Subject: 3.6 kW feed-axis servo motor

We make motors for CNC machine tools and sell them through dealers. Their customers want a permanently built-in AC servo motor, with its own absolute encoder, for ball-screw and belt-driven feed axes. We plan 1,500 a year.

Ratings are 3.6 kW and 28.6 N m at 1,200 rpm, continuous, with 72 N m peak. The drive gives 163 V three-phase, 15.4 A rated and 35 A peak. There can be no fan, because chips and mist clog it. Cogging must stay under 2% of rated torque, or it marks the work.

The machine side is fixed: 180 mm square flange, 114.3 h7 pilot 3.2 mm high, four M12 screws on a 200 mm circle put in from the motor side, and a plain 35 h6 shaft reaching 79 mm from the flange face. The shaft carries a 5 kg pulley and a 2,000 N belt pull at its mid-length. Main bearings should last 15,000 hours. The motor may stand in any attitude, in air of 0 to 40 °C, with oil at the flange and coolant splash elsewhere.

Each motor sits in a bay 200 mm wide, with 480 mm behind the flange face and 130 mm above the shaft axis for connectors. Keep it under 65 kg.

Our cable hood fixes with four M5 screws on an 86 mm square. It carries a 25-way D-sub and a power plug (four heavy pins, two small ones for the overheat input), 30 mm apart, and needs two 4 mm guide pins 66 mm apart. The control supplies 5 V and a 5 kHz sine and cosine, expects ten signal cycles a turn, and reads the turn count serially.

Position must survive any power cut over 2,048 turns, with nothing to replace. Dealers' fitters must be able to change the encoder without opening the motor.

We are a winding and machining shop. Coils are laid by hand, and assembly is bench work with jigs.

**Design reasoning**

## What the loads come to

- **Torque.** 28.6 N m at 1,200 rpm (125.7 rad/s) is 3.6 kW. Every joint from magnets to shaft end, and from stack to flange, must also hold 72 N m.
- **Belt pull.** It acts 39.5 mm in front of the flange face. The bearing centres lie 22 and 328 mm behind it, so the front one carries 2,000 × 367.5 / 306 = 2,400 N and the rear one 400 N. Rotor and pulley weight add about 140 N at the front, and the rotor up to 70 N at the rear.
- **Heat.** Without a fan, heat leaves through the body and the flange. I design for a 90 °C body and 70 °C air under the rear cover.

## Layout in a 200 mm bay

| Question | Chosen | Alternative | Why it loses |
|---|---|---|---|
| Body | Bare lamination stack, 180 mm square | 10 mm aluminium shell round the same stack | Fills the bay and adds 4 × 180 × 10 × 231 mm³ × 2.7 g/cm³ = 4.5 kg |
| Access to the M12 screws | Notched corners | Full square | Screw axes lie 70.7 mm out each way, inside a 90 mm half-width |
| Rotor | Surface magnets | Squirrel cage | At 4% slip it makes about 150 W in the rotor, the hardest place to cool |
| Cogging | Four magnet rows, 2.5° apart | Two rows, 5° apart | Two rows leave the second wave of the 10° slot pattern |
| Turn count | Three small wheels | One train geared down 2,048:1 | A turn moves its last wheel 0.18°, less than the play in one mesh |
| Encoder mounting | Flexible diaphragm | Rigid flange | Shaft run-out would be forced onto the encoder's bearings |

The notch floor lies 86.5 mm from the axis and the slots end at 70 mm, so 16.5 mm of back iron remains. The tie-rod holes sit in the lobes beyond that circle and do not cut into it.

## Stator and rotor

The bore is 100 mm and the stack 231 mm long. Rated shear in the gap is 28.6 / (2π × 0.05² × 0.231) = 7.9 kPa, modest enough to attempt without a fan. Each phase has 48 turns of four 1.18 mm wires. That is 4.37 mm² of copper, or 3.5 A/mm² at 15.4 A. The slot mouth is 2.6 mm, so the winder can drop wires in by hand. End turns lie in three rings, one per phase, with insulating film between them.

Twenty-four samarium-cobalt magnets sit on four steel cores under an aramid band. The gap is 0.7 mm over the band and 0.5 mm over the brass balance rings, so the rings guard the band as the rotor enters the bore.

## Shaft, bearings and oil

The front 6208 is fixed. Its catalogue capacity is about 30 kN, so life is (30 / 2.55)³ million turns, or 22,600 hours at 1,200 rpm. The rear 6206 floats against a wave washer and takes up differences in length.

Bending at the 40 mm front journal is 2,000 × 61.5 = 123 N m, or 20 MPa. At the 35 mm shoulder it is 18 MPa before the fillet's stress concentration. Even trebled for fillets and shrink fits, 20 MPa becomes 60, against about 250 MPa of bending endurance, so C45 is ample.

A hardened collar, shrunk on in front of the bearing, locks the inner ring and gives the 55 mm lip seal its track. The retainer's screws enter from the oily flange side, so each has a copper sealing ring.

## Holding the body together

Four M8 rods, each drawn to 10 kN, clamp bracket, stack and rear housing. At a friction coefficient of 0.1 and a radius of 83 mm, the joint holds 4 × 10,000 × 0.1 × 0.083 = 330 N m against 72. Spigots of 160 mm centre the parts, with an O-ring at each. The end plates are faced and bored after welding, from a mandrel in the stator bore, because the gap depends on that alignment.

## Knowing the position after a power cut

A ten-cycle resolver reads the fine angle. A 31-tooth pinion drives wheels of 31, 45 and 46 teeth, each with a magnet over an angle sensor. The first tells which resolver cycle the shaft is in; the other two repeat together only after 45 × 46 = 2,070 turns. On the 46-tooth wheel neighbouring answers lie 7.8° apart, while 0.1 mm of tooth play is 0.4°.

The diaphragm hangs the encoder on crossed pairs of blades, 1.2 mm wide, 0.8 mm thick and 15 mm long. They yield to run-out and length error but resist rotation.

## Materials and processes at 1,500 a year

| Pieces | Material | Process | What it asks of the shape |
|---|---|---|---|
| Laminations, 693,000 a year | M400-50A | Progressive die | One sheet shape throughout |
| Front bracket | Cast iron | Sand casting, turning | 1° draft, 2.5 mm stock on fits |
| Rear housing, back cover | A356 | Gravity die casting, machining | Draft; a slide for the connector box |
| End plates, connector plate, lead screen | Sheet steel | Laser; screen also bent | Flat blanks |
| Shaft, seal collar, bearing insert | C45 | Turning; shaft and collar ground | Stepped diameters |
| Rotor cores | S355 | Turning, milling | Straight-through magnet seats |
| Encoder frame, gear plate | 6061-T6 | Turning, milling | Related seats cut together |
| Coupler, spacers, pinion | 303 stainless | Turning; pinion hobbed | Bar sizes |
| Diaphragm | 301 spring stainless | Laser | Rounded blade roots |
| Cover frame | PBT-GF30 | Injection moulding | Draft; slows heat to the cover |

The front bracket is iron because it carries the more heavily loaded bearing. The rear housing is aluminium: iron would weigh 2.7 times as much. A steel insert gives its bearing a seat that grows little more than the bearing does.

Bearings, seal, magnets, resolver, connectors and screws are bought.

## Leads and connectors

The connector box straddles the wall between winding and encoder, so both sets of leads reach it directly. Power leads carry a loop of slack, which lets the plate lift. An earthed steel screen keeps that slack off the encoder ribbon. A 120 °C switch on the end turns feeds the two small pins.

## Assembly and encoder service

1. Weld, face, wind and varnish the stator.
2. Build the rotor with its front bracket.
3. Hold the shaft between its centres in a jig, because the magnets pull sideways, and slide the stator over it.
4. Screw in the tie rods and slide the rear housing over them, then add encoder, connector plate and cover.

To change an encoder, the fitter removes the cover and resin frame, unlatches the ribbon, and undoes one central screw and four long-headed bolts. A screwdriver slot turns the new coupler onto its pin. Slots in the diaphragm allow 6° each way for setting zero.

## Check against the brief

| Target | Verdict |
|---|---|
| 28.6 N m continuous, 72 N m peak, no fan, 0 to 40 °C air | To be tested. Copper loss is about 3 × 15.4² × 0.19 Ω = 135 W hot; iron loss and body temperature must be worked out first |
| Cogging under 2% | To be tested; the stagger cancels its first three waves |
| 163 V, 15.4 A rated, 35 A peak | Peak torque just missed by estimate; to be tested. 72 N m from 35 A needs 2.06 N m/A. I estimate that magnets of 1.05 T put a fundamental of 0.95 T in the gap. With 48 turns and a winding factor of 0.955, stagger included, that gives 3√2 × 48 × 0.955 × 0.05 × 0.227 × 0.95 = 2.1 N m/A, or 73 N m. At 90 °C the magnets lose about 2.5%, which leaves 71.5 N m, just short: stronger magnets are needed, as a longer stack would use up the 2 mm to spare when the encoder is changed in the bay. All this rests on an estimated field, so torque at 35 A must be measured on a hot motor before release. At 1,200 rpm that field induces 2.1 × 125.7 / √3 = 152 V; the winding's own drop must be worked out against 163 V |
| Flange, shaft and hood interfaces | Met in size: 180 mm flange, 114.3 h7 × 3.2 pilot, 13.5 mm holes on 200, 35 h6 × 79 shaft; M5 on 86, connectors 30 and pins 66 apart. The buyer must still give the power plug's pin layout |
| Ten cycles a turn, serial turn count | Ten cycles met; signals to be tested |
| Any attitude | Met for the shaft: the front bearing is held both ways, and takes about 9 kN endways against 200 N of weight |
| 2,000 N belt pull, 5 kg pulley | Met: about 20 MPa of bending in the shaft, 60 at its notches, against 250 |
| 15,000 h main bearings | Fatigue life met, 22,600 h; grease life at 90 °C to be tested, once a grease is chosen from the maker's life curves |
| 200 mm bay | Met: 180 mm |
| 480 mm behind flange face | Met: 428 mm over the cover screws |
| 130 mm above axis | Met: 116.5 mm over the guide pins |
| Under 65 kg | Estimated at 53 to 59 kg; to be weighed |
| 2,048 turns, nothing to replace | Met: 2,070 turns, no battery |
| Encoder change | Met: all from the rear, with short tools if the motor stays in its bay; the encoder slides out 63 mm, to 478 of the 480 mm |
| Oil and coolant | To be tested |

Weak spots still open:

- The diaphragm blades bend once a turn. I estimate 0.86 of their fatigue allowance at the worst run-out.
- The encoder should ring near 875 Hz, while slots pass at 36 × 20 = 720 Hz at rated speed. Both need a running test, and the blades must be resized if it fails.
- The rear housing's lobe corners and the front wall of its box are hard to feed with metal, and a rib of the front bracket may hold a small void, so the first castings must be sectioned.
- Only its three screws locate the encoder board, and only lacing and varnish the thermal switch. Both must pass a vibration test or be fixed more firmly.

design.py (build123d, millimetres) builds the pieces and their assembly, and ends with product, the parts list, where each made piece names the folder of its shop programs. Its other words: bodies: what moves as one, the first standing still; joins: how the copies of a body hold; joints: a tree, each at 0 in the pose drawn; couples: gears, screws, belts and cables; cables: drawn only; order: each copy with the way it comes from, and how far; show: about six seconds of the product at work; part_of: the larger machine; in_place: wound, tied or threaded where it sits; yearly: how many are made in a year; spec: the ratings, loads, sizes and flows of such a product; drives: what moves each axis; tools: tool points with their payload; tolerances: datums, sizes and fits that matter, by piece. Part 1 of 3:

FILE: design.py
"""AC servo motor for machine-tool feed axes: 3.6 kW, 1200 rpm, six poles, 180 mm frame, absolute encoder.

Pieces on the motor's axis are built with Z toward the shaft end and Y up.
"""
import functools
import math

from build123d import *


# Frame: a square with notched corners, the same on bracket, stack and housing
FRAME = 180
HEIGHT = FRAME / 2
LOBE, LOBE_R = 54, 8
NOTCH_R, NOTCH_FILLET = 86.5, 1.5
PANEL_W, PANEL_DEPTH = 60, 0.5
TIE_X, TIE_Y = 81, 46
TIE_D, TIE_LENGTH, TIE_THREAD, TIE_ENGAGED, TIE_CHAMFER = 8, 323, 20, 15, 0.8
SPIGOT_D, SPIGOT_H, SPIGOT_PLAY = 160, 4.5, 0.05
SPIGOT_CORD, REBATE_W, REBATE_DEPTH, REBATE_LEAD = 2, 2.7, 1.5, 0.4  # an O-ring on each spigot, squeezed by a quarter
ROOM_R = 76  # room for the end turns
DIAGONALS = (45, 135, 225, 315)

# Threads: pitch, tap drill and clearance hole
PITCH = {3: 0.5, 4: 0.7, 5: 0.8, 8: 1.25}
TAP_DRILL = {3: 2.5, 4: 3.3, 5: 4.2, 8: 6.8}
CLEAR = {3: 3.4, 4: 4.5, 5: 5.5, 8: 9}
COUNTERSINK = {3: 6, 4: 8}
DRILL_POINT = 140

# Front bracket; its face is the usual 180 mm servo flange, with a 114.3 h7 pilot and holes for M12 to ISO 273
FLANGE_T, FLANGE_CORNER_D = 14, 233
BOLT_CIRCLE, BOLT_HOLE = 200, 13.5
BOLT_SPOT_D, BOLT_SPOT_DEPTH = 26, 1.5  # DIN 974-1, for an ISO 7089 M12 washer
PILOT_D, PILOT_H = 114.3, 3.2
BRACKET_L = 49
SAND_DRAFT, SAND_STOCK, SAND_FILLET, FLANGE_BLEND = 1, 2.5, 3, 2  # draft and stock
SEAL_D, SEAL_W, SEAL_Z = 68, 8, 1  # DIN 3760 55 x 68 x 8
LIP_D, RELIEF_D = 62, 70
FRONT_BEARING, FRONT_BEARING_Z = (40, 80, 18), -13  # 6208
HUB_R, HUB_Z = 53, -32.6
RETAINER_CIRCLE, RETAINER_ANGLES = 96, (90, 210, 330)
RETAINER_SINK_D, RETAINER_SINK_Z = 9.5, -6
SEALING_RING = (5.5, 8, 1)  # DIN 7603, keeps the machine's oil out of the screw holes
RETAINER_T, RETAINER_PILOT = 8, 2
TIE_TAP, TIE_DRILL = 19, 23

# Stator
END_PLATE_T = 5
STACK_L = 231
STATOR_L, STATOR_LIMIT = STACK_L + 2 * END_PLATE_T, 0.05  # faced to this length after welding, on a mandrel in the bore
SHEET = 0.5
SHEETS = round(STACK_L / SHEET)  # stacked by height: the sheet's gauge adds or drops a few
PACKET = 33  # every other packet of sheets lies half a turn round, which cancels the strip's taper
BAR_D, BAR_HOLE, END_PLATE_HOLE = 9, 9.1, 9.3
BORE_R, SLOTS = 50, 36
SLOT_MOUTH, SLOT_TOP, SLOT_CENTRE, SLOT_R = 2.6, 51.5, 66.5, 3.5
VARNISH, LINER_T, CUFF = 0.05, 0.25, 3
WEDGE_W, WEDGE_T = 3.7, 1
POLES, COIL_SPAN = 6, 50
TIER_W, TIER_H, COIL_NECK, COIL_FLARE, LINK_H = 5, 18, 4, 9, 3.5
PHASES = {"U": (59, 25), "V": (64.3, 5), "W": (69.6, 45)}  # radius of the end turns and angle of the first coil
COIL_SIDE = 9.4  # degrees that a coil's side spreads over as it enters its tier
SEPARATOR_W = TIER_H + 2
SEPARATORS = {"inner": (PHASES["U"][0] + PHASES["V"][0]) / 2, "outer": (PHASES["V"][0] + PHASES["W"][0]) / 2}
OVERHANG = COIL_NECK + COIL_FLARE + TIER_H + LINK_H
STAR_ANGLE, SWITCH_ANGLE, SWITCH_T = 40, 84, 4

# Stations along the axis, from the flange face
STACK_FRONT = -BRACKET_L - END_PLATE_T
STACK_REAR = STACK_FRONT - STACK_L
HOUSING_X = STACK_REAR - END_PLATE_T

# Rotor
SHAFT_D, SHAFT_END, SHOULDER_Z = 35, 79, 1
CENTRE_D, CENTRE_PILOT, CENTRE_DEPTH = 8.5, 4, 10
COLLAR_D, COLLAR_SHRINK = 55, 0.04
BEARING_FIT = 0.01  # the middle of a k seat
CORE_L, CORE_D, CORE_BORE, CORE_SHRINK = 57, 95, 50, 0.05
RECESS_D, RECESS_DEPTH = 68, 32
SEAT_R, SEAT_W = 41.5, 41.2
STAGGER = 360 / SLOTS / 4  # four rows, each a quarter of a slot on: this cancels the first three waves of cogging
END_OFFSET, MIDDLE_OFFSET = 1.5 * STAGGER, -0.5 * STAGGER  # of a core's magnet seats from its keyway
MAGNET_W, MAGNET_L, MAGNET_R, BAND_T = 41, 56.8, 48.8, 0.5
KEY_W, KEY_H, KEY_L, KEYSEAT, KEYWAY_W, KEYWAY_TO = 14, 9, 45, 5.5, 14.04, 28.8  # DIN 6885 A 14 x 9
RING_D, RING_T, RING_BORE, RING_SPIGOT, RING_PRESS = 99, 5, 60, 6, 0.07
ROTOR_X = STACK_FRONT - STACK_L / 2
KEY_Z = (ROTOR_X + CORE_L, ROTOR_X - CORE_L)
REAR_BEARING, REAR_BEARING_X = (30, 62, 16), -320  # 6206
STUB_D, STUB_X, STUB_L, STUB_TAP, STUB_DRILL = 14, -338, 15, 16, 20
PIN_D, PIN_L, PIN_R, PIN_DEPTH = 3, 8, 11, 5

# Rear housing, from its joint face
SQUARE_L, HOUSING_L, BARREL_R = 58, 111, 78.5
DIE_DRAFT, DIE_STOCK, DIE_BLEND = 0.5, 1.5, 1.5
FIN_Y, FIN_TIP, FIN_T = (-22.5, -7.5, 7.5, 22.5), 84.5, 4.5
EAR_W, EAR_R, EAR_CIRCLE = 16, 86, 160
BOX, BOX_TOP, BOX_Z, BOX_R, BOX_BLEND = 100, 97, -60.5, 6, 3
PARTING = BOX_Z + BOX / 2 - BOX_R
HOOD_PITCH, HOOD_TAP, HOOD_DRILL = 86, 10, 13
POCKET, POCKET_ARM, POCKET_FLOOR = 76, 52, 55
BULKHEAD_FRONT, BULKHEAD_REAR, ENCODER_ROOM_R = -42, -51, 71
BOSS_R, BOSS_Z, SPRING_ROOM, BOSS_LIP_D = 44, -29, 2.5, 50
INSERT_D, INSERT_SHRINK, INSERT_BORE = 72, 0.09, REAR_BEARING[1] + 0.01  # the bore is the middle of H6
SPRING_Z = REAR_BEARING_X - HOUSING_X - REAR_BEARING[2] - SPRING_ROOM
PAD_CIRCLE, PAD_D, PAD_Z, PAD_TAP = 116, 12, -55, 10
SPOT_D, SPOT_DEPTH, SPRING_WASHER_T = 18, 1, 0.8
EARTH_X, EARTH_Z, EARTH_Y, EARTH_SPOT = 18, -46.5, 54, 14
EAR_TAP, EAR_DRILL = 14, 18

# Cover
GASKET_T, GASKET_SET = 1.5, 1.2  # free and squeezed
RESIN_T, REGISTER_R, REGISTER_PLAY, REGISTER_H, REGISTER_DEPTH, RESIN_BORE_R = 5.6, 72.5, 0.25, 3, 2.5, 70.9
SLEEVE = (5.3, 7, RESIN_T + 2 * GASKET_SET)  # takes a cover screw's load past resin and rubber
COVER_L, COVER_WALL = 15, 3.5
RESIN_X = HOUSING_X - HOUSING_L - GASKET_SET
COVER_X = RESIN_X - RESIN_T - GASKET_SET

# Connector plate, from the middle of the box; X toward the shaft end
PLATE, PLATE_R, PLATE_T, PLATE_PITCH = 85, 10, 2.5, 65
PLATE_TAP, PLATE_DRILL = 9, 12
PLATE_SPACER = (4.3, 8, GASKET_SET)  # stops the plate on its gasket
DSUB_X, DSUB_PITCH, DSUB_SHELL, DSUB_H = -19.5, 47.04, (9.2, 39.8), 5.9  # IEC 60807-3, shell size B
DSUB_DEPTH = 13
POWER_X, POWER_PITCH, POWER_SHELL, POWER_H = 10.5, 59, (19.5, 47), 6
POWER_PINS, SIGNAL_PINS = {"PE": -15, "U": -5, "V": 5, "W": 15}, ((4, -10), (-4, -10))
POWER_FLOOR, POWER_DEPTH, COLLAR_DEPTH, CUP_DEPTH = -6, 17, 9, 13
CAVITY_PLAY, GUARD_D, GUARD_BORE, GUARD_H = 1.4, 4.4, 2.8, 4
RIM_NOTCH = (3, 0.5)
POWER_PIN_D, SIGNAL_PIN_D = 3.6, 1.5
POWER_BARREL, SIGNAL_BARREL, BARB, PLASTIC_GRIP = 4.6, 2, 0.3, 0.08
POST_X, POST_PITCH, POST_D, POST_H, POST_HEX, POST_HEX_H = -11.5, 66, 4, 15, 6, 3
POST_STUD, WASHER_T, LOCK_WASHER_T = 10, 0.8, 0.9
SCREEN_T, SCREEN_X, SCREEN_W, SCREEN_H, SCREEN_RELIEF = 0.8, -13, 53, 38, 1.5
SCREEN_FOOT, SCREEN_SPAN, SCREEN_NOTCH, SCREEN_CORNER = (-16.5, -2), 74, -9.5, 4
CUTOUT_PLAY = 0.3
PLATE_Z = HEIGHT + BOX_TOP + GASKET_SET
LABEL, LABEL_X = (55, 82, 0.5), -90
STICKER, STICKER_AT = (10, 27, 0.2), (-125.5, 5)

DIAPHRAGM_D, DIAPHRAGM_FLATS, DIAPHRAGM_T, DIAPHRAGM_BORE, DIAPHRAGM_CIRCLE = 128, 116, 0.8, 36, 46
DISC_R, GIMBAL_R, BLADE_L = 28, 50, 38
BLADE_W, BLADE_TAB, BLADE_SLIT, ZERO_RANGE = 1.2, 8, 2, 6
ENCODER_X = HOUSING_X + PAD_Z - DIAPHRAGM_T
BODY_D, ENCODER_D, ENCODER_L, ENCODER_FLANGE = 58, 84, 42, 6
ENCODER_BEARING, ENCODER_BEARING_Z = (20, 32, 7), (-1.5, -14)  # 6804
BEARING_GAP, PRELOAD_ROOM = ENCODER_BEARING_Z[0] - ENCODER_BEARING[2] - ENCODER_BEARING_Z[1], 1.5
INNER_SPACER, OUTER_SPACER = (20.1, 23, BEARING_GAP), (28.6, 31.9, BEARING_GAP - PRELOAD_ROOM)
RESOLVER_D, RESOLVER_BORE, RESOLVER_Z, RESOLVER_W, COIL_ROOM_D = 52, 17, -27, 8, 47
RESOLVER_PLAY, CLAMP_GAP = 0.02, 0.2
LEAD_D, LEAD_SLOT, LEAD_SLOT_Z, LEAD_BLOCK_H = 3, 8, -22, 4.5
GEAR_PLATE_T, GEAR_PLATE_PILOT, GEAR_PLATE_BORE = 6, 2, 19
GEAR_PLATE_Z = -ENCODER_L - CLAMP_GAP - GEAR_PLATE_T
CLAMP_RING_H = RESOLVER_Z - RESOLVER_W + ENCODER_L + CLAMP_GAP
SCREW_R, SCREW_ANGLES, STANDOFF_ANGLES, STANDOFF_H = 36, (0, 120, 240), (30, 150, 270), 10
MODULE, BACKLASH, PINION_TEETH = 0.6, 0.05, 31
WHEELS = {31: 90, 45: 210, 46: 330}  # teeth and direction; the three angles repeat after 45 x 46 = 2070 turns
WHEEL_BEARING = (5, 13, 4)  # 695
WHEEL_HUB, WHEEL_W, WHEEL_BOSS_D, WHEEL_H, SPINDLE_L = 1, 3, 9, 7, 4.5
SENSOR_MAGNET, GLUE_PLAY, BOND_PLAY = (6, 2.5), 0.1, 0.03
PINION_BORE, PINION_W, PINION_Z, PINION_PRESS = 12, 4, GEAR_PLATE_Z - 0.5, 0.03
COUPLER_D, COUPLER_FRONT, COUPLER_END, COUPLER_SOCKET = 28, STUB_X - ENCODER_X, PINION_Z - PINION_W - 2, 16
DRIVER_SLOT = 1.5  # wide and deep, for a 1.2 x 8 blade
BOARD_T, BOARD_BORE, BOARD_Z = 1.6, 14, GEAR_PLATE_Z - STANDOFF_H
HEADER_Y, HEADER_WAYS, HEADER_PITCH, HEADER_AXIS = 26.5, 16, 2.54, 4.5  # IEC 60603-13
SOCKET_X, SOCKET_WAYS, SOCKET_PITCH, SOCKET_AXIS = -34.5, 6, 2, 2.5  # JST PH
LONG_BOLT_HEX, LONG_BOLT_HEAD, LONG_BOLT_THREAD = 7, 50, 8

BASE = (Align.CENTER, Align.CENTER, Align.MIN)
TOP = (Align.CENTER, Align.CENTER, Align.MAX)


def tan(angle):
    return math.tan(math.radians(angle))


def polar(radius, angle):
    return radius * math.cos(math.radians(angle)), radius * math.sin(math.radians(angle))


def corners(x, y):
    return [(x, y), (-x, y), (-x, -y), (x, -y)]


def C(size):
    return "chamfer", size


def R(size):
    return "radius", size


def rearward(z):
    """The plane at z that faces the back of the motor."""
    return Plane((0, 0, z), x_dir=(-1, 0, 0), z_dir=(0, 0, -1))


def outline(points, plane=Plane.XZ):
    """A closed sketch through corners (u, v), or (u, v, C(...) or R(...)); on XZ it is a half section to revolve."""
    with BuildSketch(plane, mode=Mode.PRIVATE) as sketch:
        Polygon(*[point[:2] for point in points], align=None)
        for u, v, (kind, size) in (point for point in points if len(point) == 3):
            corner = sketch.vertices().sort_by_distance((u, v, 0))[0]
            (chamfer if kind == "chamfer" else fillet)(corner, size)
    return sketch.sketch


def point_length(d):
    return d / 2 / tan(DRILL_POINT / 2)


def tapped(d, thread, drilled):
    """A tapped hole from z = 0 down, with its countersunk mouth and the drill's point."""
    core = TAP_DRILL[d] / 2
    with BuildPart(mode=Mode.PRIVATE) as hole:
        revolve(outline([(0, 0), (0.55 * d, 0), (d / 2, -0.05 * d), (d / 2, -thread), (core, -thread), (core, -drilled), (0, -drilled - point_length(2 * core))]), Axis.Z)
    return hole.part


def inside_corners(sketch, radius):
    """The vertices of a sketch that lie on a circle about its middle, but for the circle's own seam."""
    return [v for v in sketch.vertices() if abs(math.hypot(v.X, v.Y) - radius) < 1e-3 and abs(v.Y) > 1e-3]


def frame_outline(plane=Plane.XY, notch_fillet=NOTCH_FILLET):
    with BuildSketch(plane, mode=Mode.PRIVATE) as sketch:
        RectangleRounded(FRAME, 2 * LOBE, LOBE_R)
        RectangleRounded(2 * LOBE, FRAME, LOBE_R)
        Circle(NOTCH_R)
        fillet(inside_corners(sketch, NOTCH_R), notch_fillet)
    return sketch.sketch


def eared_outline(plane=Plane.XY):
    """The round outline of frame, packings and cover, with an ear for each screw."""
    with BuildSketch(plane, mode=Mode.PRIVATE) as sketch:
        with PolarLocations(EAR_R - 10, 4, DIAGONALS[0]):
            RectangleRounded(20, EAR_W, 3)
        Circle(BARREL_R)
        fillet(inside_corners(sketch, BARREL_R), 2)
    return sketch.sketch


def pocket_outline(plane=Plane.XY):
    """The opening of the connector box, with a boss left in each corner."""
    with BuildSketch(plane, mode=Mode.PRIVATE) as sketch:
        RectangleRounded(POCKET, POCKET_ARM, 4)
        RectangleRounded(POCKET_ARM, POCKET, 4)
        fillet(inside_corners(sketch, math.hypot(POCKET_ARM, POCKET_ARM) / 2), 6)
    return sketch.sketch


TIE_HOLES, BARS = corners(TIE_X, TIE_Y), corners(TIE_Y, TIE_X)
MOUNTING_HOLES = [polar(BOLT_CIRCLE / 2, a) for a in DIAGONALS]
RETAINER_HOLES = [polar(RETAINER_CIRCLE / 2, a) for a in RETAINER_ANGLES]
EAR_HOLES = [polar(EAR_CIRCLE / 2, a) for a in DIAGONALS]
PAD_HOLES = [polar(PAD_CIRCLE / 2, a) for a in DIAGONALS]
HOOD_HOLES, PLATE_HOLES = corners(HOOD_PITCH / 2, HOOD_PITCH / 2), corners(PLATE_PITCH / 2, PLATE_PITCH / 2)
CONNECTOR_HOLES = [(x, side * pitch / 2) for x, pitch in ((DSUB_X, DSUB_PITCH), (POWER_X, POWER_PITCH)) for side in (1, -1)]
POST_HOLES = [(POST_X, side * POST_PITCH / 2) for side in (1, -1)]
DIAPHRAGM_HOLES = [polar(DIAPHRAGM_CIRCLE / 2, a) for a in (0, 90, 180, 270)]
FRAME_HOLES = [polar(SCREW_R, a) for a in SCREW_ANGLES]
STANDOFF_HOLES = [polar(SCREW_R, a) for a in STANDOFF_ANGLES]
WHEEL_AT = {teeth: polar(MODULE * (PINION_TEETH + teeth) / 2, angle) for teeth, angle in WHEELS.items()}
HEADER_PINS = [((k - 3.5) * HEADER_PITCH, row * HEADER_PITCH / 2) for k in range(HEADER_WAYS // 2) for row in (-1, 1)]
SOCKET_PINS = [((k - 2.5) * SOCKET_PITCH, 0) for k in range(SOCKET_WAYS)]


# Front bracket

FRONT_BEARING_REAR = FRONT_BEARING_Z - FRONT_BEARING[2]
BRACKET_FACE = [(SEAL_D / 2, PILOT_H, C(0.5)), (PILOT_D / 2, PILOT_H, C(0.5)), (PILOT_D / 2, 0, R(0.4)), (FLANGE_CORNER_D / 2 + SAND_STOCK + 2, 0)]
BRACKET_JOINT = [(ROOM_R - 3, -BRACKET_L - SPIGOT_H), ((SPIGOT_D - SPIGOT_PLAY) / 2, -BRACKET_L - SPIGOT_H, C(0.5)), ((SPIGOT_D - SPIGOT_PLAY) / 2, -BRACKET_L, R(0.4)), (104, -BRACKET_L)]
BRACKET_BORE = [(HUB_R + 2, HUB_Z), (FRONT_BEARING[1] / 2, HUB_Z, C(0.5)), (FRONT_BEARING[1] / 2, FRONT_BEARING_Z, R(0.4)), (RELIEF_D / 2, FRONT_BEARING_Z),
                (RELIEF_D / 2, FRONT_BEARING_Z + 1, R(0.4)), (LIP_D / 2, FRONT_BEARING_Z + 1), (LIP_D / 2, SEAL_Z - SEAL_W)]
SEAL_SEAT = (SEAL_D / 2, SEAL_Z - SEAL_W, R(0.4))
# The flange's corners are turned with the pilot; gripped on them, the bearing seat and the spigot run true to it
FLANGE_RIM = [(FLANGE_CORNER_D / 2, 0, C(0.5)), (FLANGE_CORNER_D / 2, 2 - FLANGE_T), (FLANGE_CORNER_D / 2 - 1.5, -FLANGE_T - 1)]


def flange_outline(plane):
    with BuildSketch(plane, mode=Mode.PRIVATE) as sketch:
        Rectangle(FRAME, FRAME)
        Circle(FLANGE_CORNER_D / 2 + SAND_STOCK, mode=Mode.INTERSECT)
        fillet(sketch.vertices(), 4)
    return sketch.sketch


@functools.cache
def front_bracket_casting():
    """As it leaves the sand: parted at the back of the flange, with stock on every face that fits."""
    front, rear, hub = PILOT_H + SAND_STOCK, -BRACKET_L - SPIGOT_H - SAND_STOCK, HUB_Z - SAND_STOCK
    with BuildPart() as casting:
        with Locations((0, 0, -FLANGE_T)):
            Cylinder(FLANGE_CORNER_D / 2 + 5, 1, align=BASE)
        extrude(frame_outline(rearward(-FLANGE_T), SAND_FILLET), BRACKET_L - FLANGE_T + SAND_STOCK, taper=SAND_DRAFT)
        fillet(casting.faces().filter_by(Plane.XY).sort_by(Axis.Z)[1].inner_wires()[0].edges(), FLANGE_BLEND)
        extrude(flange_outline(rearward(-FLANGE_T)), BRACKET_L, taper=SAND_DRAFT, mode=Mode.INTERSECT)
        extrude(flange_outline(Plane.XY.offset(-FLANGE_T)), FLANGE_T + SAND_STOCK, taper=SAND_DRAFT)
        revolve(outline([(0, 0), (PILOT_D / 2 + 8, 0), (PILOT_D / 2 + 7.9, SAND_STOCK), (PILOT_D / 2 + SAND_STOCK + 0.3, SAND_STOCK, R(2.5)), (PILOT_D / 2 + SAND_STOCK, front), (0, front)]), Axis.Z)
        revolve(outline([(0, -BRACKET_L), (NOTCH_R - 1, -BRACKET_L), (NOTCH_R - 1.1, rear + SPIGOT_H), (SPIGOT_D / 2 + SAND_STOCK + 0.3, rear + SPIGOT_H, R(2.5)),
                         (SPIGOT_D / 2 + SAND_STOCK, rear), (0, rear)]), Axis.Z)
        # room for the end turns, bearing hub and cored bore
        seat, lip = FRONT_BEARING[1] / 2 - SAND_STOCK, LIP_D / 2 - SAND_STOCK
        revolve(outline([(0, rear), (ROOM_R, rear), (ROOM_R - 1.4, -FLANGE_T - 0.5, R(4)), (HUB_R + 0.7, -FLANGE_T - 0.5, R(4)), (HUB_R, hub), (seat, hub),
                         (seat - 0.7, FRONT_BEARING_Z - SAND_STOCK, R(3)), (lip, FRONT_BEARING_Z - SAND_STOCK), (lip - 0.1, -FLANGE_T), (lip + 0.6, front), (0, front)]), Axis.Z, mode=Mode.SUBTRACT)
        for angle in range(30, 360, 60):  # ribs
            extrude(outline([(-3.5, -FLANGE_T + 1), (3.5, -FLANGE_T + 1), (3, -FLANGE_T - 6, R(2)), (-3, -FLANGE_T - 6, R(2))], Plane.YZ.offset(HUB_R - 2)).rotate(Axis.Z, angle),
                    ROOM_R - HUB_R + 4, dir=(*polar(1, angle), 0))
    return casting.part


def make_front_bracket():
    with BuildPart() as bracket:
        add(front_bracket_casting())
        out, back = BRACKET_FACE[-1][0], -BRACKET_L - 10
        revolve(outline([(0, 10), (out, 10), *BRACKET_FACE[::-1], SEAL_SEAT, *BRACKET_BORE[::-1], (BRACKET_BORE[0][0], BRACKET_JOINT[0][1]), *BRACKET_JOINT,
                         (BRACKET_JOINT[-1][0], back), (0, back)]), Axis.Z, mode=Mode.SUBTRACT)
        revolve(outline([(out, 1), (FLANGE_RIM[-1][0], 1), (FLANGE_RIM[-1][0], 0), *FLANGE_RIM, (out, FLANGE_RIM[-1][1])]), Axis.Z, mode=Mode.SUBTRACT)
        with Locations(*[(x, y, -FLANGE_T) for x, y in MOUNTING_HOLES]):
            Cylinder(BOLT_HOLE / 2, FLANGE_T, align=BASE, mode=Mode.SUBTRACT)
            Cylinder(BOLT_SPOT_D / 2, 2 * BOLT_SPOT_DEPTH, mode=Mode.SUBTRACT)
        with Locations(*[(x, y, PILOT_H) for x, y in RETAINER_HOLES]):
            CounterBoreHole(CLEAR[5] / 2, RETAINER_SINK_D / 2, PILOT_H - RETAINER_SINK_Z, PILOT_H - HUB_Z)
        with Locations(rearward(-BRACKET_L)), Locations(*TIE_HOLES):
            add(tapped(8, TIE_TAP, TIE_DRILL), mode=Mode.SUBTRACT)
    return bracket.part


RETAINER_SECTION = [(RELIEF_D / 2, 0, C(0.3)), (FRONT_BEARING[1] / 2 - 0.05, 0, C(0.5)), (FRONT_BEARING[1] / 2 - 0.05, -RETAINER_PILOT, R(0.4)), (HUB_R, -RETAINER_PILOT, C(0.3)),
                    (HUB_R, -RETAINER_PILOT - RETAINER_T, C(0.3)), (RELIEF_D / 2, -RETAINER_PILOT - RETAINER_T, C(0.3))]


def make_bearing_retainer():
    with BuildPart() as retainer:
        revolve(outline(RETAINER_SECTION), Axis.Z)
        with Locations(*RETAINER_HOLES):
            Hole(5 / 2)
    return retainer.part


# Stator

HALF_PITCH = 180 / SLOTS


def slot_side(inset, x):
    """Where the side of a slot, moved in by inset, crosses x. The teeth are parallel."""
    return x, (SLOT_R - inset) / math.cos(math.radians(HALF_PITCH)) - (SLOT_CENTRE - x) * tan(HALF_PITCH)


def slot_outline(inset, top, plane=Plane.XY):
    across, along = polar(SLOT_R - inset, HALF_PITCH)
    x, y = slot_side(inset, top)
    with BuildSketch(plane, mode=Mode.PRIVATE) as sketch:
        with BuildLine():
            Polyline((SLOT_CENTRE - along, across), (x, y), (x, -y), (SLOT_CENTRE - along, -across))
            ThreePointArc((SLOT_CENTRE - along, -across), (SLOT_CENTRE + SLOT_R - inset, 0), (SLOT_CENTRE - along, across))
        make_face()
    return sketch.sketch


def make_lamination():
    """The stack's outside is the motor's housing."""
    with BuildPart() as lamination:
        with BuildSketch():
            add(frame_outline())
            for side in (1, -1):
                add(outline([(side * (HEIGHT + depth), end * (PANEL_W / 2 + depth)) for depth, end in ((1, 1), (-PANEL_DEPTH, 1), (-PANEL_DEPTH, -1), (1, -1))][::side], Plane.XY), mode=Mode.SUBTRACT)
            with Locations(*TIE_HOLES, *BARS):
                Circle(BAR_HOLE / 2, mode=Mode.SUBTRACT)
            Circle(BORE_R, mode=Mode.SUBTRACT)
            slot = slot_outline(0, SLOT_TOP)
            with PolarLocations(0, SLOTS):
                add(slot, mode=Mode.SUBTRACT)
            with PolarLocations(BORE_R + 0.5, SLOTS):
                Rectangle(3, SLOT_MOUTH, mode=Mode.SUBTRACT)
        extrude(amount=SHEET)
    return lamination.part


def make_end_plate():
    """Its outer face, register and rebate are cut on the welded stack, true to the stator's bore."""
    with BuildPart() as plate:
        extrude(frame_outline(), END_PLATE_T)
        with Locations((0, 0, END_PLATE_T)):
            CounterBoreHole(SPIGOT_D / 2, SPIGOT_D / 2 + REBATE_W, REBATE_DEPTH)
        chamfer(plate.edges().filter_by(GeomType.CIRCLE).filter_by(lambda e: abs(e.radius - SPIGOT_D / 2) < 0.01).sort_by(Axis.Z)[-1], REBATE_LEAD)
        with Locations(*TIE_HOLES, *BARS):
            Hole(END_PLATE_HOLE / 2)
    return plate.part


def make_spigot_ring():
    with BuildPart() as ring:
        Torus((SPIGOT_D + SPIGOT_CORD) / 2, SPIGOT_CORD / 2)
    return ring.part


def make_tie_rod():
    """Set in the front bracket with thread locker; its nut draws it to 10 kN."""
    with BuildPart() as rod:
        Cylinder(TIE_D / 2, TIE_LENGTH, align=TOP)
        chamfer(rod.edges().filter_by(GeomType.CIRCLE), TIE_CHAMFER)
    return rod.part


BAR_L = STACK_L + END_PLATE_T


def make_stack_bar():  # plug-welded in both end plates
    with BuildPart() as bar:
        Cylinder(BAR_D / 2, BAR_L)
    return bar.part


LINER_LEG = 14.5


def make_slot_liner():  # polyester film
    with BuildPart() as liner:
        with BuildSketch(Plane.XY.offset(-CUFF)):
            for inset, mode in ((VARNISH, Mode.ADD), (VARNISH + LINER_T, Mode.SUBTRACT)):
                add(slot_outline(inset, SLOT_CENTRE - polar(LINER_LEG, HALF_PITCH)[0] - polar(SLOT_R - VARNISH, HALF_PITCH)[1]), mode=mode)
        extrude(amount=STACK_L + 2 * CUFF)
    return liner.part


def make_slot_wedge():
    with BuildPart() as wedge:
        with BuildSketch():
            RectangleRounded(STACK_L + 2 * CUFF, WEDGE_W, 1)
        extrude(amount=WEDGE_T)
    return wedge.part


def make_winding(phase):
    """Six coils of eight turns in series; z = 0 is the middle of the stack."""
    # each coil's 32 wires are one bundle, and the five links between the coils one open ring
    radius, first = PHASES[phase]
    neck = STACK_L / 2 + COIL_NECK
    crown = neck + COIL_FLARE + TIER_H
    inner, outer = radius - TIER_W / 2, radius + TIER_W / 2
    bundle = functools.partial(slot_outline, 2 * VARNISH + LINER_T, SLOT_TOP + WEDGE_T + VARNISH)
    with BuildSketch(Plane.XY.offset(neck + COIL_FLARE)) as spread:
        with BuildLine():
            arcs = [CenterArc((0, 0), r, -COIL_SIDE / 2, COIL_SIDE) for r in (inner + VARNISH, outer - VARNISH)]
            for end in (0, 1):
                Line(arcs[0] @ end, arcs[1] @ end)
        make_face()
    with BuildPart() as side:
        extrude(bundle(), neck, dir=(0, 0, 1))
        loft([bundle(Plane.XY.offset(neck)), spread.sketch], ruled=True)
    span = COIL_SPAN + COIL_SIDE + 0.2
    with BuildPart() as end_turn:
        revolve(outline([(inner, crown - TIER_H), (outer, crown - TIER_H), (outer, crown, R(2)), (inner, crown, R(2))]).rotate(Axis.Z, -span / 2), Axis.Z, span)
        with BuildSketch(Plane.YZ):
            RectangleRounded(2 * polar(outer, span / 2 + 0.5)[1], 2 * crown + 1, 14)
        extrude(amount=outer + 1, mode=Mode.INTERSECT)
    with BuildPart() as coil:
        add(end_turn.part)
        with PolarLocations(0, 2, -COIL_SPAN / 2, 2 * COIL_SPAN):
            add(side.part)
        mirror(about=Plane.XY)
    with BuildPart() as winding:
        with PolarLocations(0, POLES, first):
            add(coil.part)
        link = [(radius - 2, -crown + 2), (radius + 2, -crown + 2), (radius + 2, -crown - LINK_H, R(1)), (radius - 2, -crown - LINK_H, R(1))]
        revolve(outline(link).rotate(Axis.Z, STAR_ANGLE + 16), Axis.Z, 350)
    return winding.part


def make_phase_separator(radius):
    """A band of insulating film between two tiers of end turns."""
    # its lap and the tongues that the winder tucks between the coils' necks are left off
    with BuildPart() as band:
        with BuildSketch(Plane.XZ):
            with Locations((radius, SEPARATOR_W / 2)):
                Rectangle(LINER_T, SEPARATOR_W)
        revolve(axis=Axis.Z)
    return band.part


def make_star_point():
    with BuildPart() as star:
        Box(18, 7, 3.5, align=TOP)
        fillet(star.edges().filter_by(Axis.X), 1.2)
    return star.part


def make_thermal_switch():
    with BuildPart() as switch:
        Box(17, 7, SWITCH_T, align=TOP)
        fillet(switch.edges().filter_by(Axis.Z), 2)
    return switch.part


# Rotor

CORE_STOP = KEY_Z[0] + CORE_L - RECESS_DEPTH
JOURNAL_R, CORE_SEAT_R, REAR_JOURNAL_R, STUB_R = (FRONT_BEARING[0] + BEARING_FIT) / 2, (CORE_BORE + CORE_SHRINK) / 2, (REAR_BEARING[0] + BEARING_FIT) / 2, STUB_D / 2 - 0.015
SHAFT_REAR = STUB_X - STUB_L
SHAFT_FRONT_STEPS = [(SHAFT_D / 2, SHAFT_END, C(1)), (SHAFT_D / 2, SHOULDER_Z, R(1.2)), (JOURNAL_R, SHOULDER_Z, C(0.5)),
                     (JOURNAL_R, FRONT_BEARING_REAR, R(0.8)), (24.5, FRONT_BEARING_REAR, C(0.5)), (24.5, -45, R(2)), (28, -45, C(0.5))]  # behind the collar
SHAFT_REAR_STEPS = [(STUB_R, SHAFT_REAR, C(0.5)), (STUB_R, STUB_X, R(0.4)), (REAR_JOURNAL_R, STUB_X, C(0.5)), (REAR_JOURNAL_R, REAR_BEARING_X, R(0.8)), (19, REAR_BEARING_X, C(0.5)),
                    (19, -310, R(2)), (22.5, -310, C(0.5)), (22.5, -255, R(1)), (CORE_SEAT_R, -255, C(1)), (CORE_SEAT_R, CORE_STOP, R(0.8)), (28, CORE_STOP, C(0.5))]
REAR_CENTRE_D = 8


def make_shaft():
    cone, rear_cone = (CENTRE_D - CENTRE_PILOT) / 2 / tan(30), (REAR_CENTRE_D - 5) / 2 / tan(30)
    centre = [(0, SHAFT_END - CENTRE_DEPTH - point_length(CENTRE_PILOT)), (CENTRE_PILOT / 2, SHAFT_END - CENTRE_DEPTH), (CENTRE_PILOT / 2, SHAFT_END - cone), (CENTRE_D / 2, SHAFT_END)]
    with BuildPart() as shaft:
        revolve(outline([*centre, *SHAFT_FRONT_STEPS, *SHAFT_REAR_STEPS[::-1], (REAR_CENTRE_D / 2, SHAFT_REAR), (2.5, SHAFT_REAR + rear_cone), (0, SHAFT_REAR + rear_cone)]), Axis.Z)
        with Locations(rearward(SHAFT_REAR)):
            add(tapped(5, STUB_TAP, STUB_DRILL), mode=Mode.SUBTRACT)
        with BuildSketch(Plane.YZ.offset(CORE_BORE / 2 - KEYSEAT)):
            with Locations(*[(0, z) for z in KEY_Z]):
                SlotOverall(KEY_L, KEY_W, rotation=90)
        extrude(amount=KEY_H, mode=Mode.SUBTRACT)
        with Locations((PIN_R, 0, STUB_X)):
            Cylinder(PIN_D / 2, PIN_DEPTH + 1, align=BASE, mode=Mode.SUBTRACT)
    return shaft.part


def make_key():
    with BuildPart() as key:
        with BuildSketch():
            SlotOverall(KEY_L, KEY_W)
        extrude(amount=KEY_H)
        chamfer(key.edges().filter_by(Plane.XY), 0.4)
    return key.part


CORE_RECESS = [(CORE_D / 2, CORE_L, C(0.3)), (RECESS_D / 2, CORE_L, C(0.5)), (RECESS_D / 2, CORE_L - RECESS_DEPTH, R(2)), (CORE_BORE / 2, CORE_L - RECESS_DEPTH, C(1))]
CORE_HUB = [(CORE_BORE / 2, 0, C(1)), (CORE_D / 2, 0, C(0.3))]


def seat_angles(offset):
    return [offset + k * 360 / POLES for k in range(POLES)]


def make_rotor_core(offset):
    """One row of magnet seats, offset from the keyway. Two cores lie hub to hub on each key, and the one turned end for end has its offset the other way."""
    with BuildPart() as core:
        revolve(outline([*CORE_RECESS, *CORE_HUB]), Axis.Z)
        with PolarLocations(SEAT_R + 5, POLES, offset):
            Box(10, SEAT_W, CORE_L, align=BASE, mode=Mode.SUBTRACT)
        with Locations((KEYWAY_TO / 2, 0)):
            Box(KEYWAY_TO, KEYWAY_W, CORE_L, align=BASE, mode=Mode.SUBTRACT)
    return core.part


def make_magnet():  # a loaf whose edges are 0.38 of its middle
    with BuildPart() as magnet:
        with BuildSketch():
            Circle(MAGNET_R)
            with Locations((SEAT_R + 5, 0)):
                Rectangle(10, MAGNET_W, mode=Mode.INTERSECT)
        extrude(amount=MAGNET_L / 2, both=True)
    return magnet.part


def make_tube(inner, outer, length):
    with BuildPart() as tube:
        Cylinder(outer, length)
        Hole(inner)
    return tube.part


RING_SECTION = [(RING_BORE / 2, -RING_SPIGOT, C(0.3)), ((RECESS_D + RING_PRESS) / 2, -RING_SPIGOT, C(0.5)), ((RECESS_D + RING_PRESS) / 2, 0, R(0.4)), (RING_D / 2, 0, C(0.3)),
                (RING_D / 2, RING_T, C(1)), (RING_BORE / 2, RING_T, C(0.3))]


def make_balance_ring():
    """Drilled to balance the rotor. It stands 0.2 proud of the banding, and leads it into the stator's bore."""
    with BuildPart() as ring:
        revolve(outline(RING_SECTION), Axis.Z)
    return ring.part


COLLAR_BORE_R = JOURNAL_R - COLLAR_SHRINK / 2
COLLAR_SECTION = [(COLLAR_BORE_R, 0, C(0.3)), (COLLAR_D / 2, 0, C(0.8)), (COLLAR_D / 2, FRONT_BEARING_Z, C(2)), (COLLAR_BORE_R, FRONT_BEARING_Z, C(0.5))]


def make_seal_collar():
    """Shrunk on against the front bearing's inner ring; hardened, for the seal runs on it."""
    with BuildPart() as collar:
        revolve(outline(COLLAR_SECTION), Axis.Z)
    return collar.part


def make_seal():
    """The lip and its groove face the machine's oil; the rubber jacket is 0.2 larger than its seat."""
    shaft, bore = COLLAR_D / 2, SEAL_D / 2 + 0.1
    with BuildPart() as seal:
        revolve(outline([(bore, 0, C(0.4)), (bore, -SEAL_W, C(0.6)), (shaft + 0.8, -SEAL_W), (shaft + 1, -5.5), (shaft - 0.2, -3), (shaft + 0.8, -2), (shaft + 2.6, -2, R(0.6)),
                         (shaft + 2.2, -6.3), (bore - 1.6, -6.3), (bore - 1.4, 0, C(0.3))]), Axis.Z)
    return seal.part


def make_bearing_ring(size, outer):
    """A small ball bearing standing on z = 0."""
    # balls and shields count to the outer ring
    bore, outside, width = size
    split = (bore + 0.32 * (outside - bore)) / 2
    with BuildPart() as ring:
        if outer:
            revolve(outline([(split + 0.25, 0), (outside / 2, 0, C(0.3)), (outside / 2, width, C(0.3)), (split + 0.25, width)]), Axis.Z)
        else:
            revolve(outline([(bore / 2, 0), (split, 0), (split, width), (bore / 2, width)]), Axis.Z)
    return ring.part


BALL_PLAY = 0.02


def make_main_bearing_ring(size, outer):
    """A sealed deep-groove bearing standing on z = 0."""
    # its seals and the ring that its balls sweep count to the outer ring
    bore, outside, width = size
    pitch, ball = (bore + outside) / 4, 0.15 * (outside - bore)
    inner_land, outer_land = pitch - 0.6 * ball, pitch + 0.65 * ball
    with BuildPart() as ring:
        if outer:
            seal = [(outer_land, width - 1.6), (inner_land + 0.25, width - 1.6), (inner_land + 0.25, width - 0.6), (outer_land, width - 0.6), (outer_land, width)]
            revolve(outline([*[(r, width - z) for r, z in seal[::-1]], *seal, (outside / 2, width, C(1)), (outside / 2, 0, C(1))]), Axis.Z)
        else:
            revolve(outline([(bore / 2, 0, C(1)), (inner_land, 0), (inner_land, width), (bore / 2, width, C(1))]), Axis.Z)
        with Locations((0, 0, width / 2)):
            Torus(pitch, ball if outer else ball + BALL_PLAY, mode=Mode.ADD if outer else Mode.SUBTRACT)
    return ring.part


def make_wave_washer(bore, outside, thickness, room):
    """Four waves as fitted in their room, drawn a quarter of the strip into each seat."""
    rise = (room - thickness / 2) / 2
    rims = [Edge.make_spline([Vector(*polar(r, a), z + rise * math.cos(math.radians(4 * a))) for a in range(0, 360, 9)], periodic=True)
            for r, z in ((bore / 2, -thickness / 2), (outside / 2, -thickness / 2), (outside / 2, thickness / 2), (bore / 2, thickness / 2))]
    with BuildPart() as washer:
        add(Solid(Shell([Face.make_surface_from_curves(a, b) for a, b in zip(rims, rims[1:] + rims[:1])])).fix())
    return washer.part


# Rear housing

HOUSING_JOINT = [(ROOM_R - 2, SPIGOT_H), ((SPIGOT_D - SPIGOT_PLAY) / 2, SPIGOT_H, C(0.5)), ((SPIGOT_D - SPIGOT_PLAY) / 2, 0, R(0.4)), (104, 0)]
HOUSING_BORE = [(BOSS_R + 2, BOSS_Z), (INSERT_D / 2, BOSS_Z, C(0.8)), (INSERT_D / 2, SPRING_Z, R(0.4)), (BOSS_LIP_D / 2, SPRING_Z), (BOSS_LIP_D / 2, BULKHEAD_REAR - 2)]
HOUSING_REAR = [(EAR_R + 8, -HOUSING_L), (REGISTER_R + REGISTER_PLAY, -HOUSING_L, C(0.3)), (REGISTER_R + REGISTER_PLAY, -HOUSING_L + REGISTER_DEPTH, R(0.4)),
                (ENCODER_ROOM_R - 2, -HOUSING_L + REGISTER_DEPTH)]
BOX_PLANE = Plane((0, BOX_TOP, BOX_Z), x_dir=(0, 0, 1), z_dir=(0, 1, 0))


def housing_pocket():
    """What the die's slide forms in the connector box."""
    over = DIE_STOCK + 3
    with BuildPart(mode=Mode.PRIVATE) as pocket:
        extrude(pocket_outline(Plane((0, BOX_TOP + over, BOX_Z), x_dir=(0, 0, 1), z_dir=(0, -1, 0))), BOX_TOP + over - POCKET_FLOOR, taper=1.5)
    return pocket.part


def housing_rooms():
    """What the two halves of the die form inside: the rooms for end turns and encoder, with ribs and pads."""
    front, rear, boss = SPIGOT_H + DIE_STOCK, -HOUSING_L - DIE_STOCK, BOSS_Z + DIE_STOCK
    seat, lip = INSERT_D / 2 - DIE_STOCK, BOSS_LIP_D / 2 - DIE_STOCK
    with BuildPart(mode=Mode.PRIVATE) as motor_room:
        revolve(outline([(0, front), (ROOM_R, front), (ROOM_R - 1.6, BULKHEAD_FRONT, R(4)), (BOSS_R + 0.5, BULKHEAD_FRONT, R(4)), (BOSS_R, boss), (seat, boss),
                         (seat - 0.7, SPRING_Z + DIE_STOCK, R(2)), (lip, SPRING_Z + DIE_STOCK), (lip - 0.2, BULKHEAD_REAR), (0, BULKHEAD_REAR)]), Axis.Z)
        with BuildPart(mode=Mode.PRIVATE) as rib:
            with BuildSketch(Plane.XY.offset(BULKHEAD_FRONT - 1)):
                with Locations(((BOSS_R + ROOM_R) / 2, 0)):
                    Rectangle(ROOM_R - BOSS_R + 6, 6)
            extrude(amount=12, taper=3)
            split(bisect_by=Plane((BOSS_R, 0, BOSS_Z - 4), z_dir=(0.18, 0, 1)), keep=Keep.BOTTOM)
        with PolarLocations(0, 6, 30):
            add(rib.part, mode=Mode.SUBTRACT)
    with BuildPart(mode=Mode.PRIVATE) as encoder_room:
        revolve(outline([(0, BULKHEAD_REAR), (ENCODER_ROOM_R - 1.6, BULKHEAD_REAR, R(4)), (ENCODER_ROOM_R, rear), (0, rear)]), Axis.Z)
        with Locations(rearward(BULKHEAD_REAR)), Locations(*PAD_HOLES):
            Cone(PAD_D / 2 + 0.5, PAD_D / 2, BULKHEAD_REAR - PAD_Z + DIE_STOCK, align=BASE, mode=Mode.SUBTRACT)
    return motor_room.part, encoder_room.part


def connector_box():
    """The box as cast, drafted both ways from the parting."""
    half, top = BOX / 2, BOX_TOP + DIE_STOCK
    front, rear = BOX_Z + half, BOX_Z - half
    side = [(PARTING, half), (rear, half - (PARTING - rear) * tan(DIE_DRAFT), R(BOX_R))]
    with BuildPart(mode=Mode.PRIVATE) as box:
        with BuildSketch(Plane.ZX.offset(POCKET_FLOOR)):
            with Locations((BOX_Z, 0)):
                RectangleRounded(BOX, BOX, BOX_R)
            split(bisect_by=Plane.YZ.offset(PARTING))
            add(outline([*side, *[(p[0], -p[1], *p[2:]) for p in side[::-1]]], Plane.XY))
        extrude(amount=top + 2 - POCKET_FLOOR)
        extrude(outline([(0, front + 1), (top + 0.8, front + 1), (top + 1, PARTING), (top - 0.5, rear - 1), (0, rear - 1)], Plane.YZ), half + 1, both=True, mode=Mode.INTERSECT)
    return box.part


def boxed_square(plane, length):
    """The square part on one side of the parting, with its share of the box and the blend at the box's root."""
    with BuildPart(mode=Mode.PRIVATE) as square:
        extrude(frame_outline(plane), length, taper=DIE_DRAFT)
        add(connector_box())
        split(bisect_by=plane)
        on_top = square.edges().filter_by(lambda e: all(abs(v.X) < BOX / 2 + 0.01 and HEIGHT - 1.5 < v.Y < HEIGHT + 0.01 for v in e.vertices()))
        fillet([e for e in on_top if 1 - SQUARE_L < e.center().Z < 1 + BOX_Z + BOX / 2 and abs(e.center().Z - PARTING) > 0.01], BOX_BLEND)
    return square.part

@functools.cache
def housing_skin():
    """The outside as cast: square part, finned barrel and connector box, drafted both ways from the parting."""
    grown = (HOUSING_L + PARTING) * tan(DIE_DRAFT)
    barrel, crown = BARREL_R + grown, NOTCH_R - 0.2
    edge = math.degrees(math.asin((LOBE + 0.5) / crown))
    with BuildPart() as skin:
        add(boxed_square(rearward(PARTING), SQUARE_L + PARTING))
        fillet([e for e in skin.edges() if abs(e.center().Z + SQUARE_L) < 0.01 and e.center().Y < LOBE + 0.5], 1.2)
        add(boxed_square(Plane.XY.offset(PARTING), DIE_STOCK - PARTING))
        with BuildSketch(rearward(PARTING)) as round_part:
            Circle(crown)
            with BuildSketch(mode=Mode.PRIVATE) as kept:
                Polygon(polar(60, edge - 4), polar(100, edge + 1.5), (0, 140), polar(100, 178.5 - edge), polar(60, 184 - edge), align=None)
                with PolarLocations(EAR_R, 2, DIAGONALS[2], 180):
                    Rectangle(30, EAR_W + 2 * grown)
            add(kept.sketch, mode=Mode.INTERSECT)
            with Locations(*[(0, y) for y in FIN_Y]):
                RectangleRounded(2 * FIN_TIP + grown, FIN_T + grown, 1.8)
            Circle(barrel)
            fillet(inside_corners(round_part, barrel), 2)
            fillet(inside_corners(round_part, crown), 2.5)
        extrude(amount=HOUSING_L + PARTING + DIE_STOCK, taper=DIE_DRAFT)
        revolve(outline([(0, 0), (SPIGOT_D / 2 + DIE_STOCK + 0.3, 0), (SPIGOT_D / 2 + DIE_STOCK, SPIGOT_H + DIE_STOCK), (0, SPIGOT_H + DIE_STOCK)]), Axis.Z)
        roots = ((barrel, -SQUARE_L), (crown, BOX_Z - BOX / 2))  # of the barrel and of the box
        fillet([e for e in skin.edges().filter_by(GeomType.CIRCLE) if any(abs(e.radius - r) < 1 and abs(e.center().Z - z) < 0.01 for r, z in roots)], DIE_BLEND)
    return skin.part


@functools.cache
def rear_housing_casting():
    with BuildPart() as casting:
        add(housing_skin())
        for room in (*housing_rooms(), housing_pocket()):
            add(room, mode=Mode.SUBTRACT)
    return casting.part


def make_rear_housing():
    with BuildPart() as housing:
        add(rear_housing_casting())
        back = -HOUSING_L - 5
        revolve(outline([(0, 10), (HOUSING_JOINT[-1][0], 10), *HOUSING_JOINT[::-1], (HOUSING_BORE[0][0], SPIGOT_H), *HOUSING_BORE, (BOSS_LIP_D / 2, PAD_Z), (PAD_CIRCLE / 2 + PAD_D / 2 + 2, PAD_Z),
                         (PAD_CIRCLE / 2 + PAD_D / 2 + 2, HOUSING_REAR[-1][1]), *HOUSING_REAR[-2::-1], (HOUSING_REAR[0][0], back), (0, back)]), Axis.Z, mode=Mode.SUBTRACT)
        with Locations(rearward(-SQUARE_L - 1)), Locations(*TIE_HOLES):
            CounterBoreHole(CLEAR[8] / 2, SPOT_D / 2, 1 + SPOT_DEPTH, SQUARE_L + 2)
        with Locations(rearward(-HOUSING_L)), Locations(*EAR_HOLES):
            add(tapped(5, EAR_TAP, EAR_DRILL), mode=Mode.SUBTRACT)
        with Locations(rearward(PAD_Z)), Locations(*PAD_HOLES):
            add(tapped(4, PAD_TAP, BULKHEAD_FRONT - PAD_Z + 1), mode=Mode.SUBTRACT)
        with Locations(BOX_PLANE):
            Box(BOX + 2, BOX + 2, 10, align=BASE, mode=Mode.SUBTRACT)
            with Locations(*HOOD_HOLES):
                add(tapped(5, HOOD_TAP, HOOD_DRILL), mode=Mode.SUBTRACT)
            with Locations(*PLATE_HOLES):
                add(tapped(4, PLATE_TAP, PLATE_DRILL), mode=Mode.SUBTRACT)
            with Locations((EARTH_Z - BOX_Z, EARTH_X, EARTH_Y - BOX_TOP)):  # earth screw
                Cylinder(EARTH_SPOT / 2, 2, align=BASE, mode=Mode.SUBTRACT)
                add(tapped(4, PLATE_TAP, PLATE_DRILL), mode=Mode.SUBTRACT)
    return housing.part


INSERT_SECTION = [(INSERT_BORE / 2, BOSS_Z, C(0.8)), ((INSERT_D + INSERT_SHRINK) / 2, BOSS_Z), ((INSERT_D + INSERT_SHRINK) / 2, SPRING_Z, C(0.8)), (INSERT_BORE / 2, SPRING_Z, C(0.8))]


def make_bearing_insert():
    """The steel seat in which the rear bearing slides. Shrunk into the housing, where it stays 0.02 tight at 90 C, and then bored true to the spigot."""
    with BuildPart() as insert:
        revolve(outline(INSERT_SECTION), Axis.Z)
    return insert.part


# Cover

def make_packing():
    with BuildPart() as packing:
        extrude(eared_outline(), GASKET_T / 2, both=True)
        Hole(REGISTER_R)
        with Locations(*EAR_HOLES):
            Hole(SLEEVE[1] / 2)
    return packing.part


RESIN_DRAFT, RESIN_HOLE = 1, SLEEVE[1] + 0.4


def make_cover_frame():
    """Keeps the motor's heat from the cover; a lip on each side is the pilot. z = 0 is its front face and the mould's parting."""
    lean, end = tan(RESIN_DRAFT), -RESIN_T - REGISTER_H
    with BuildPart() as frame:
        extrude(eared_outline(rearward(0)), RESIN_T, taper=RESIN_DRAFT)
        revolve(outline([(0, REGISTER_H), (REGISTER_R - 0.1, REGISTER_H, C(0.4)), (REGISTER_R, 0), (REGISTER_R, -RESIN_T), (REGISTER_R - 0.1, end, C(0.4)), (0, end)]), Axis.Z)
        revolve(outline([(0, REGISTER_H), (RESIN_BORE_R + REGISTER_H * lean, REGISTER_H), (RESIN_BORE_R, 0), (RESIN_BORE_R - end * lean, end), (0, end)]), Axis.Z, mode=Mode.SUBTRACT)
        with Locations(*EAR_HOLES):
            Cone(RESIN_HOLE / 2 + RESIN_T * lean, RESIN_HOLE / 2, RESIN_T, align=TOP, mode=Mode.SUBTRACT)
    return frame.part


COVER_STOCK, COVER_DRAFT = 1, 2
COVER_RIM = [(EAR_R + 3, 0), (REGISTER_R + REGISTER_PLAY, 0, C(0.3)), (REGISTER_R + REGISTER_PLAY, -REGISTER_DEPTH, R(0.4)), (REGISTER_R - 3, -REGISTER_DEPTH)]


@functools.cache
def back_cover_casting():
    floor, wall = COVER_WALL - COVER_L, REGISTER_R - 0.5
    with BuildPart() as casting:
        extrude(eared_outline(rearward(COVER_STOCK)), COVER_L + COVER_STOCK, taper=COVER_DRAFT)
        fillet(casting.faces().sort_by(Axis.Z)[0].edges(), 1.2)
        revolve(outline([(0, COVER_STOCK), (wall, COVER_STOCK), (wall - 0.6, floor, R(3)), (0, floor)]), Axis.Z, mode=Mode.SUBTRACT)
    return casting.part


def make_back_cover():
    with BuildPart() as cover:
        add(back_cover_casting())
        revolve(outline([(0, 5), (COVER_RIM[0][0], 5), *COVER_RIM, (0, -REGISTER_DEPTH)]), Axis.Z, mode=Mode.SUBTRACT)
        with Locations(*EAR_HOLES):
            Hole(CLEAR[5] / 2)
    return cover.part


# Connectors

def d_outline(grow, plane=Plane.XY):
    """The shell of the D-sub, grown all round; its long side is the rear one."""
    w, l = DSUB_SHELL[0] / 2 + grow, DSUB_SHELL[1] / 2 + grow + 0.5
    short, corner = l - 2 * w * tan(10), R(2.8 + grow)
    return outline([(-w, -l, corner), (w, -short, corner), (w, short, corner), (-w, l, corner)], plane)


def make_connector_plate():
    """In service the machine's cable hood, on the four holes of the rim, shuts it in."""
    with BuildPart() as plate:
        with BuildSketch():
            RectangleRounded(PLATE, PLATE, PLATE_R)
            with Locations((DSUB_X, 0)):
                add(d_outline(CUTOUT_PLAY), mode=Mode.SUBTRACT)
            with Locations((POWER_X, 0)):
                RectangleRounded(*(size + 2 * CUTOUT_PLAY for size in POWER_SHELL), 3.5 + CUTOUT_PLAY, mode=Mode.SUBTRACT)
        extrude(amount=PLATE_T)
        for d, holes in ((4, PLATE_HOLES), (3, CONNECTOR_HOLES)):
            with Locations(*[(x, y, PLATE_T) for x, y in holes]):
                CounterSinkHole(CLEAR[d] / 2, COUNTERSINK[d] / 2, counter_sink_angle=90)
        with Locations(*POST_HOLES):
            Hole(CLEAR[4] / 2)
    return plate.part


def make_plate_gasket():
    with BuildPart() as gasket:
        with BuildSketch():
            RectangleRounded(PLATE, PLATE, PLATE_R)
            add(pocket_outline(), mode=Mode.SUBTRACT)
            with Locations(*PLATE_HOLES):
                Circle(PLATE_SPACER[1] / 2 + 0.2, mode=Mode.SUBTRACT)
        extrude(amount=GASKET_T / 2, both=True)
    return gasket.part


NUT_DEPTH = 4  # the connectors' own M3 nuts


def make_feedback_connector():
    with BuildPart() as dsub:
        with BuildSketch():
            RectangleRounded(12.5, 53, 1)
        extrude(amount=-1)
        extrude(d_outline(0), DSUB_H, dir=(0, 0, 1))
        extrude(d_outline(-0.45), DSUB_H, dir=(0, 0, 1), mode=Mode.SUBTRACT)
        for x, count in ((-1.42, 13), (1.42, 12)):
            with Locations((x, 0)), GridLocations(1, 2.77, 1, count):
                Cylinder(0.5, DSUB_H - 0.6, align=BASE)
        Box(9, 39, DSUB_DEPTH, align=TOP)
        with GridLocations(1, DSUB_PITCH, 1, 2):
            Cylinder(2.7, NUT_DEPTH, align=TOP)
            Hole(3 / 2)
    return dsub.part


def make_power_connector():
    """Each pin lies in a cavity of its own, and a guard stands round each signal pin: 7 mm of creepage and 3.8 of air from phase U."""
    with BuildPart() as shell:
        with BuildSketch():
            RectangleRounded(POWER_SHELL[0] + 2.5, POWER_PITCH + 8, 4)
        extrude(amount=-NUT_DEPTH)
        with BuildSketch(Plane.XY.offset(-POWER_DEPTH)):
            RectangleRounded(*POWER_SHELL, 3.5)
        extrude(amount=POWER_DEPTH + POWER_H)
        with BuildSketch(Plane.XY.offset(POWER_FLOOR)):
            RectangleRounded(POWER_SHELL[0] - 3, POWER_SHELL[1] - 3, 2)
        extrude(amount=POWER_H - POWER_FLOOR, mode=Mode.SUBTRACT)
        fillet(shell.edges().group_by(Axis.Z)[-1], 0.5)
        with Locations((0, 0, POWER_H)):
            Box(POWER_SHELL[0], *RIM_NOTCH, align=TOP, mode=Mode.SUBTRACT)
        with GridLocations(1, POWER_PITCH, 1, 2):
            Hole(3 / 2)
        with Locations(*[(x, y, POWER_FLOOR) for x, y in SIGNAL_PINS]):  # guards
            Cylinder(GUARD_D / 2, GUARD_H, align=BASE)
            Cylinder(GUARD_BORE / 2, GUARD_H, align=BASE, mode=Mode.SUBTRACT)
        for d, places in ((POWER_BARREL, [(0, y) for y in POWER_PINS.values()]), (SIGNAL_BARREL, SIGNAL_PINS)):  # cavities
            with Locations(*[Location((x, y, -POWER_DEPTH), (180, 0, 0)) for x, y in places]):
                CounterBoreHole(d / 2, (d + CAVITY_PLAY) / 2, POWER_DEPTH - COLLAR_DEPTH)
    return shell.part


def make_contact(d, barrel, tip):
    """A crimp pin of the power connector, from the connector's flange; it snaps in from below, between barb and collar."""
    r = barrel / 2
    collar = [(r, -COLLAR_DEPTH), (r + 0.5, -COLLAR_DEPTH), (r + 0.5, -COLLAR_DEPTH - 1), (r, -COLLAR_DEPTH - 1)]
    with BuildPart() as pin:
        revolve(outline([(0, tip), (d / 2, tip, R(0.45 * d)), (d / 2, POWER_FLOOR + 1.5), (r + BARB, POWER_FLOOR), (r, POWER_FLOOR), *collar, (r, -CUP_DEPTH), (0, -CUP_DEPTH)]), Axis.Z)
    return pin.part


POST_SECTION = [(POST_D / 2, POST_H, C(0.8)), (POST_D / 2, POST_HEX_H, R(0.4)), (POST_HEX / 2 - 0.1, POST_HEX_H), (POST_HEX / 2 + 0.9, POST_HEX_H - tan(30))]


def stud_section(length):
    """An M4 stud under a shoulder at z = 0, with its thread relief."""
    return [(2, -length, C(0.5)), (2, -1.5), (1.5, -1.5), (1.5, 0)]


def make_guide_post():
    with BuildPart() as post:
        with BuildSketch(Plane.XY.offset(-POST_STUD)):
            RegularPolygon(POST_HEX / 2, 6, major_radius=False)
        extrude(amount=POST_STUD + POST_H)
        revolve(outline([(0, POST_H), *POST_SECTION, (POST_SECTION[-1][0], 0), *stud_section(POST_STUD)[::-1], (0, -POST_STUD)]), Axis.Z, mode=Mode.INTERSECT)
    return post.part


def screen_foot():
    """The part of the screen that lies on the plate, with an eye for each guide post and a relief at each end of the bend."""
    (rear, front), root = SCREEN_FOOT, SCREEN_X + 2 * SCREEN_T
    half = [(root, SCREEN_W / 2), (SCREEN_NOTCH, SCREEN_W / 2, R(0.5)), (SCREEN_NOTCH, SCREEN_W / 2 + SCREEN_RELIEF, R(0.5)), (rear, SCREEN_W / 2 + SCREEN_RELIEF, R(2)),
            (rear, SCREEN_SPAN / 2, R(2)), (front, SCREEN_SPAN / 2, R(2))]
    with BuildSketch(mode=Mode.PRIVATE) as foot:
        add(outline([*[(x, -y, *edge) for x, y, *edge in half], *half[::-1]], Plane.XY))
        with Locations(*POST_HOLES):
            Circle(CLEAR[4] / 2, mode=Mode.SUBTRACT)
    return foot.sketch
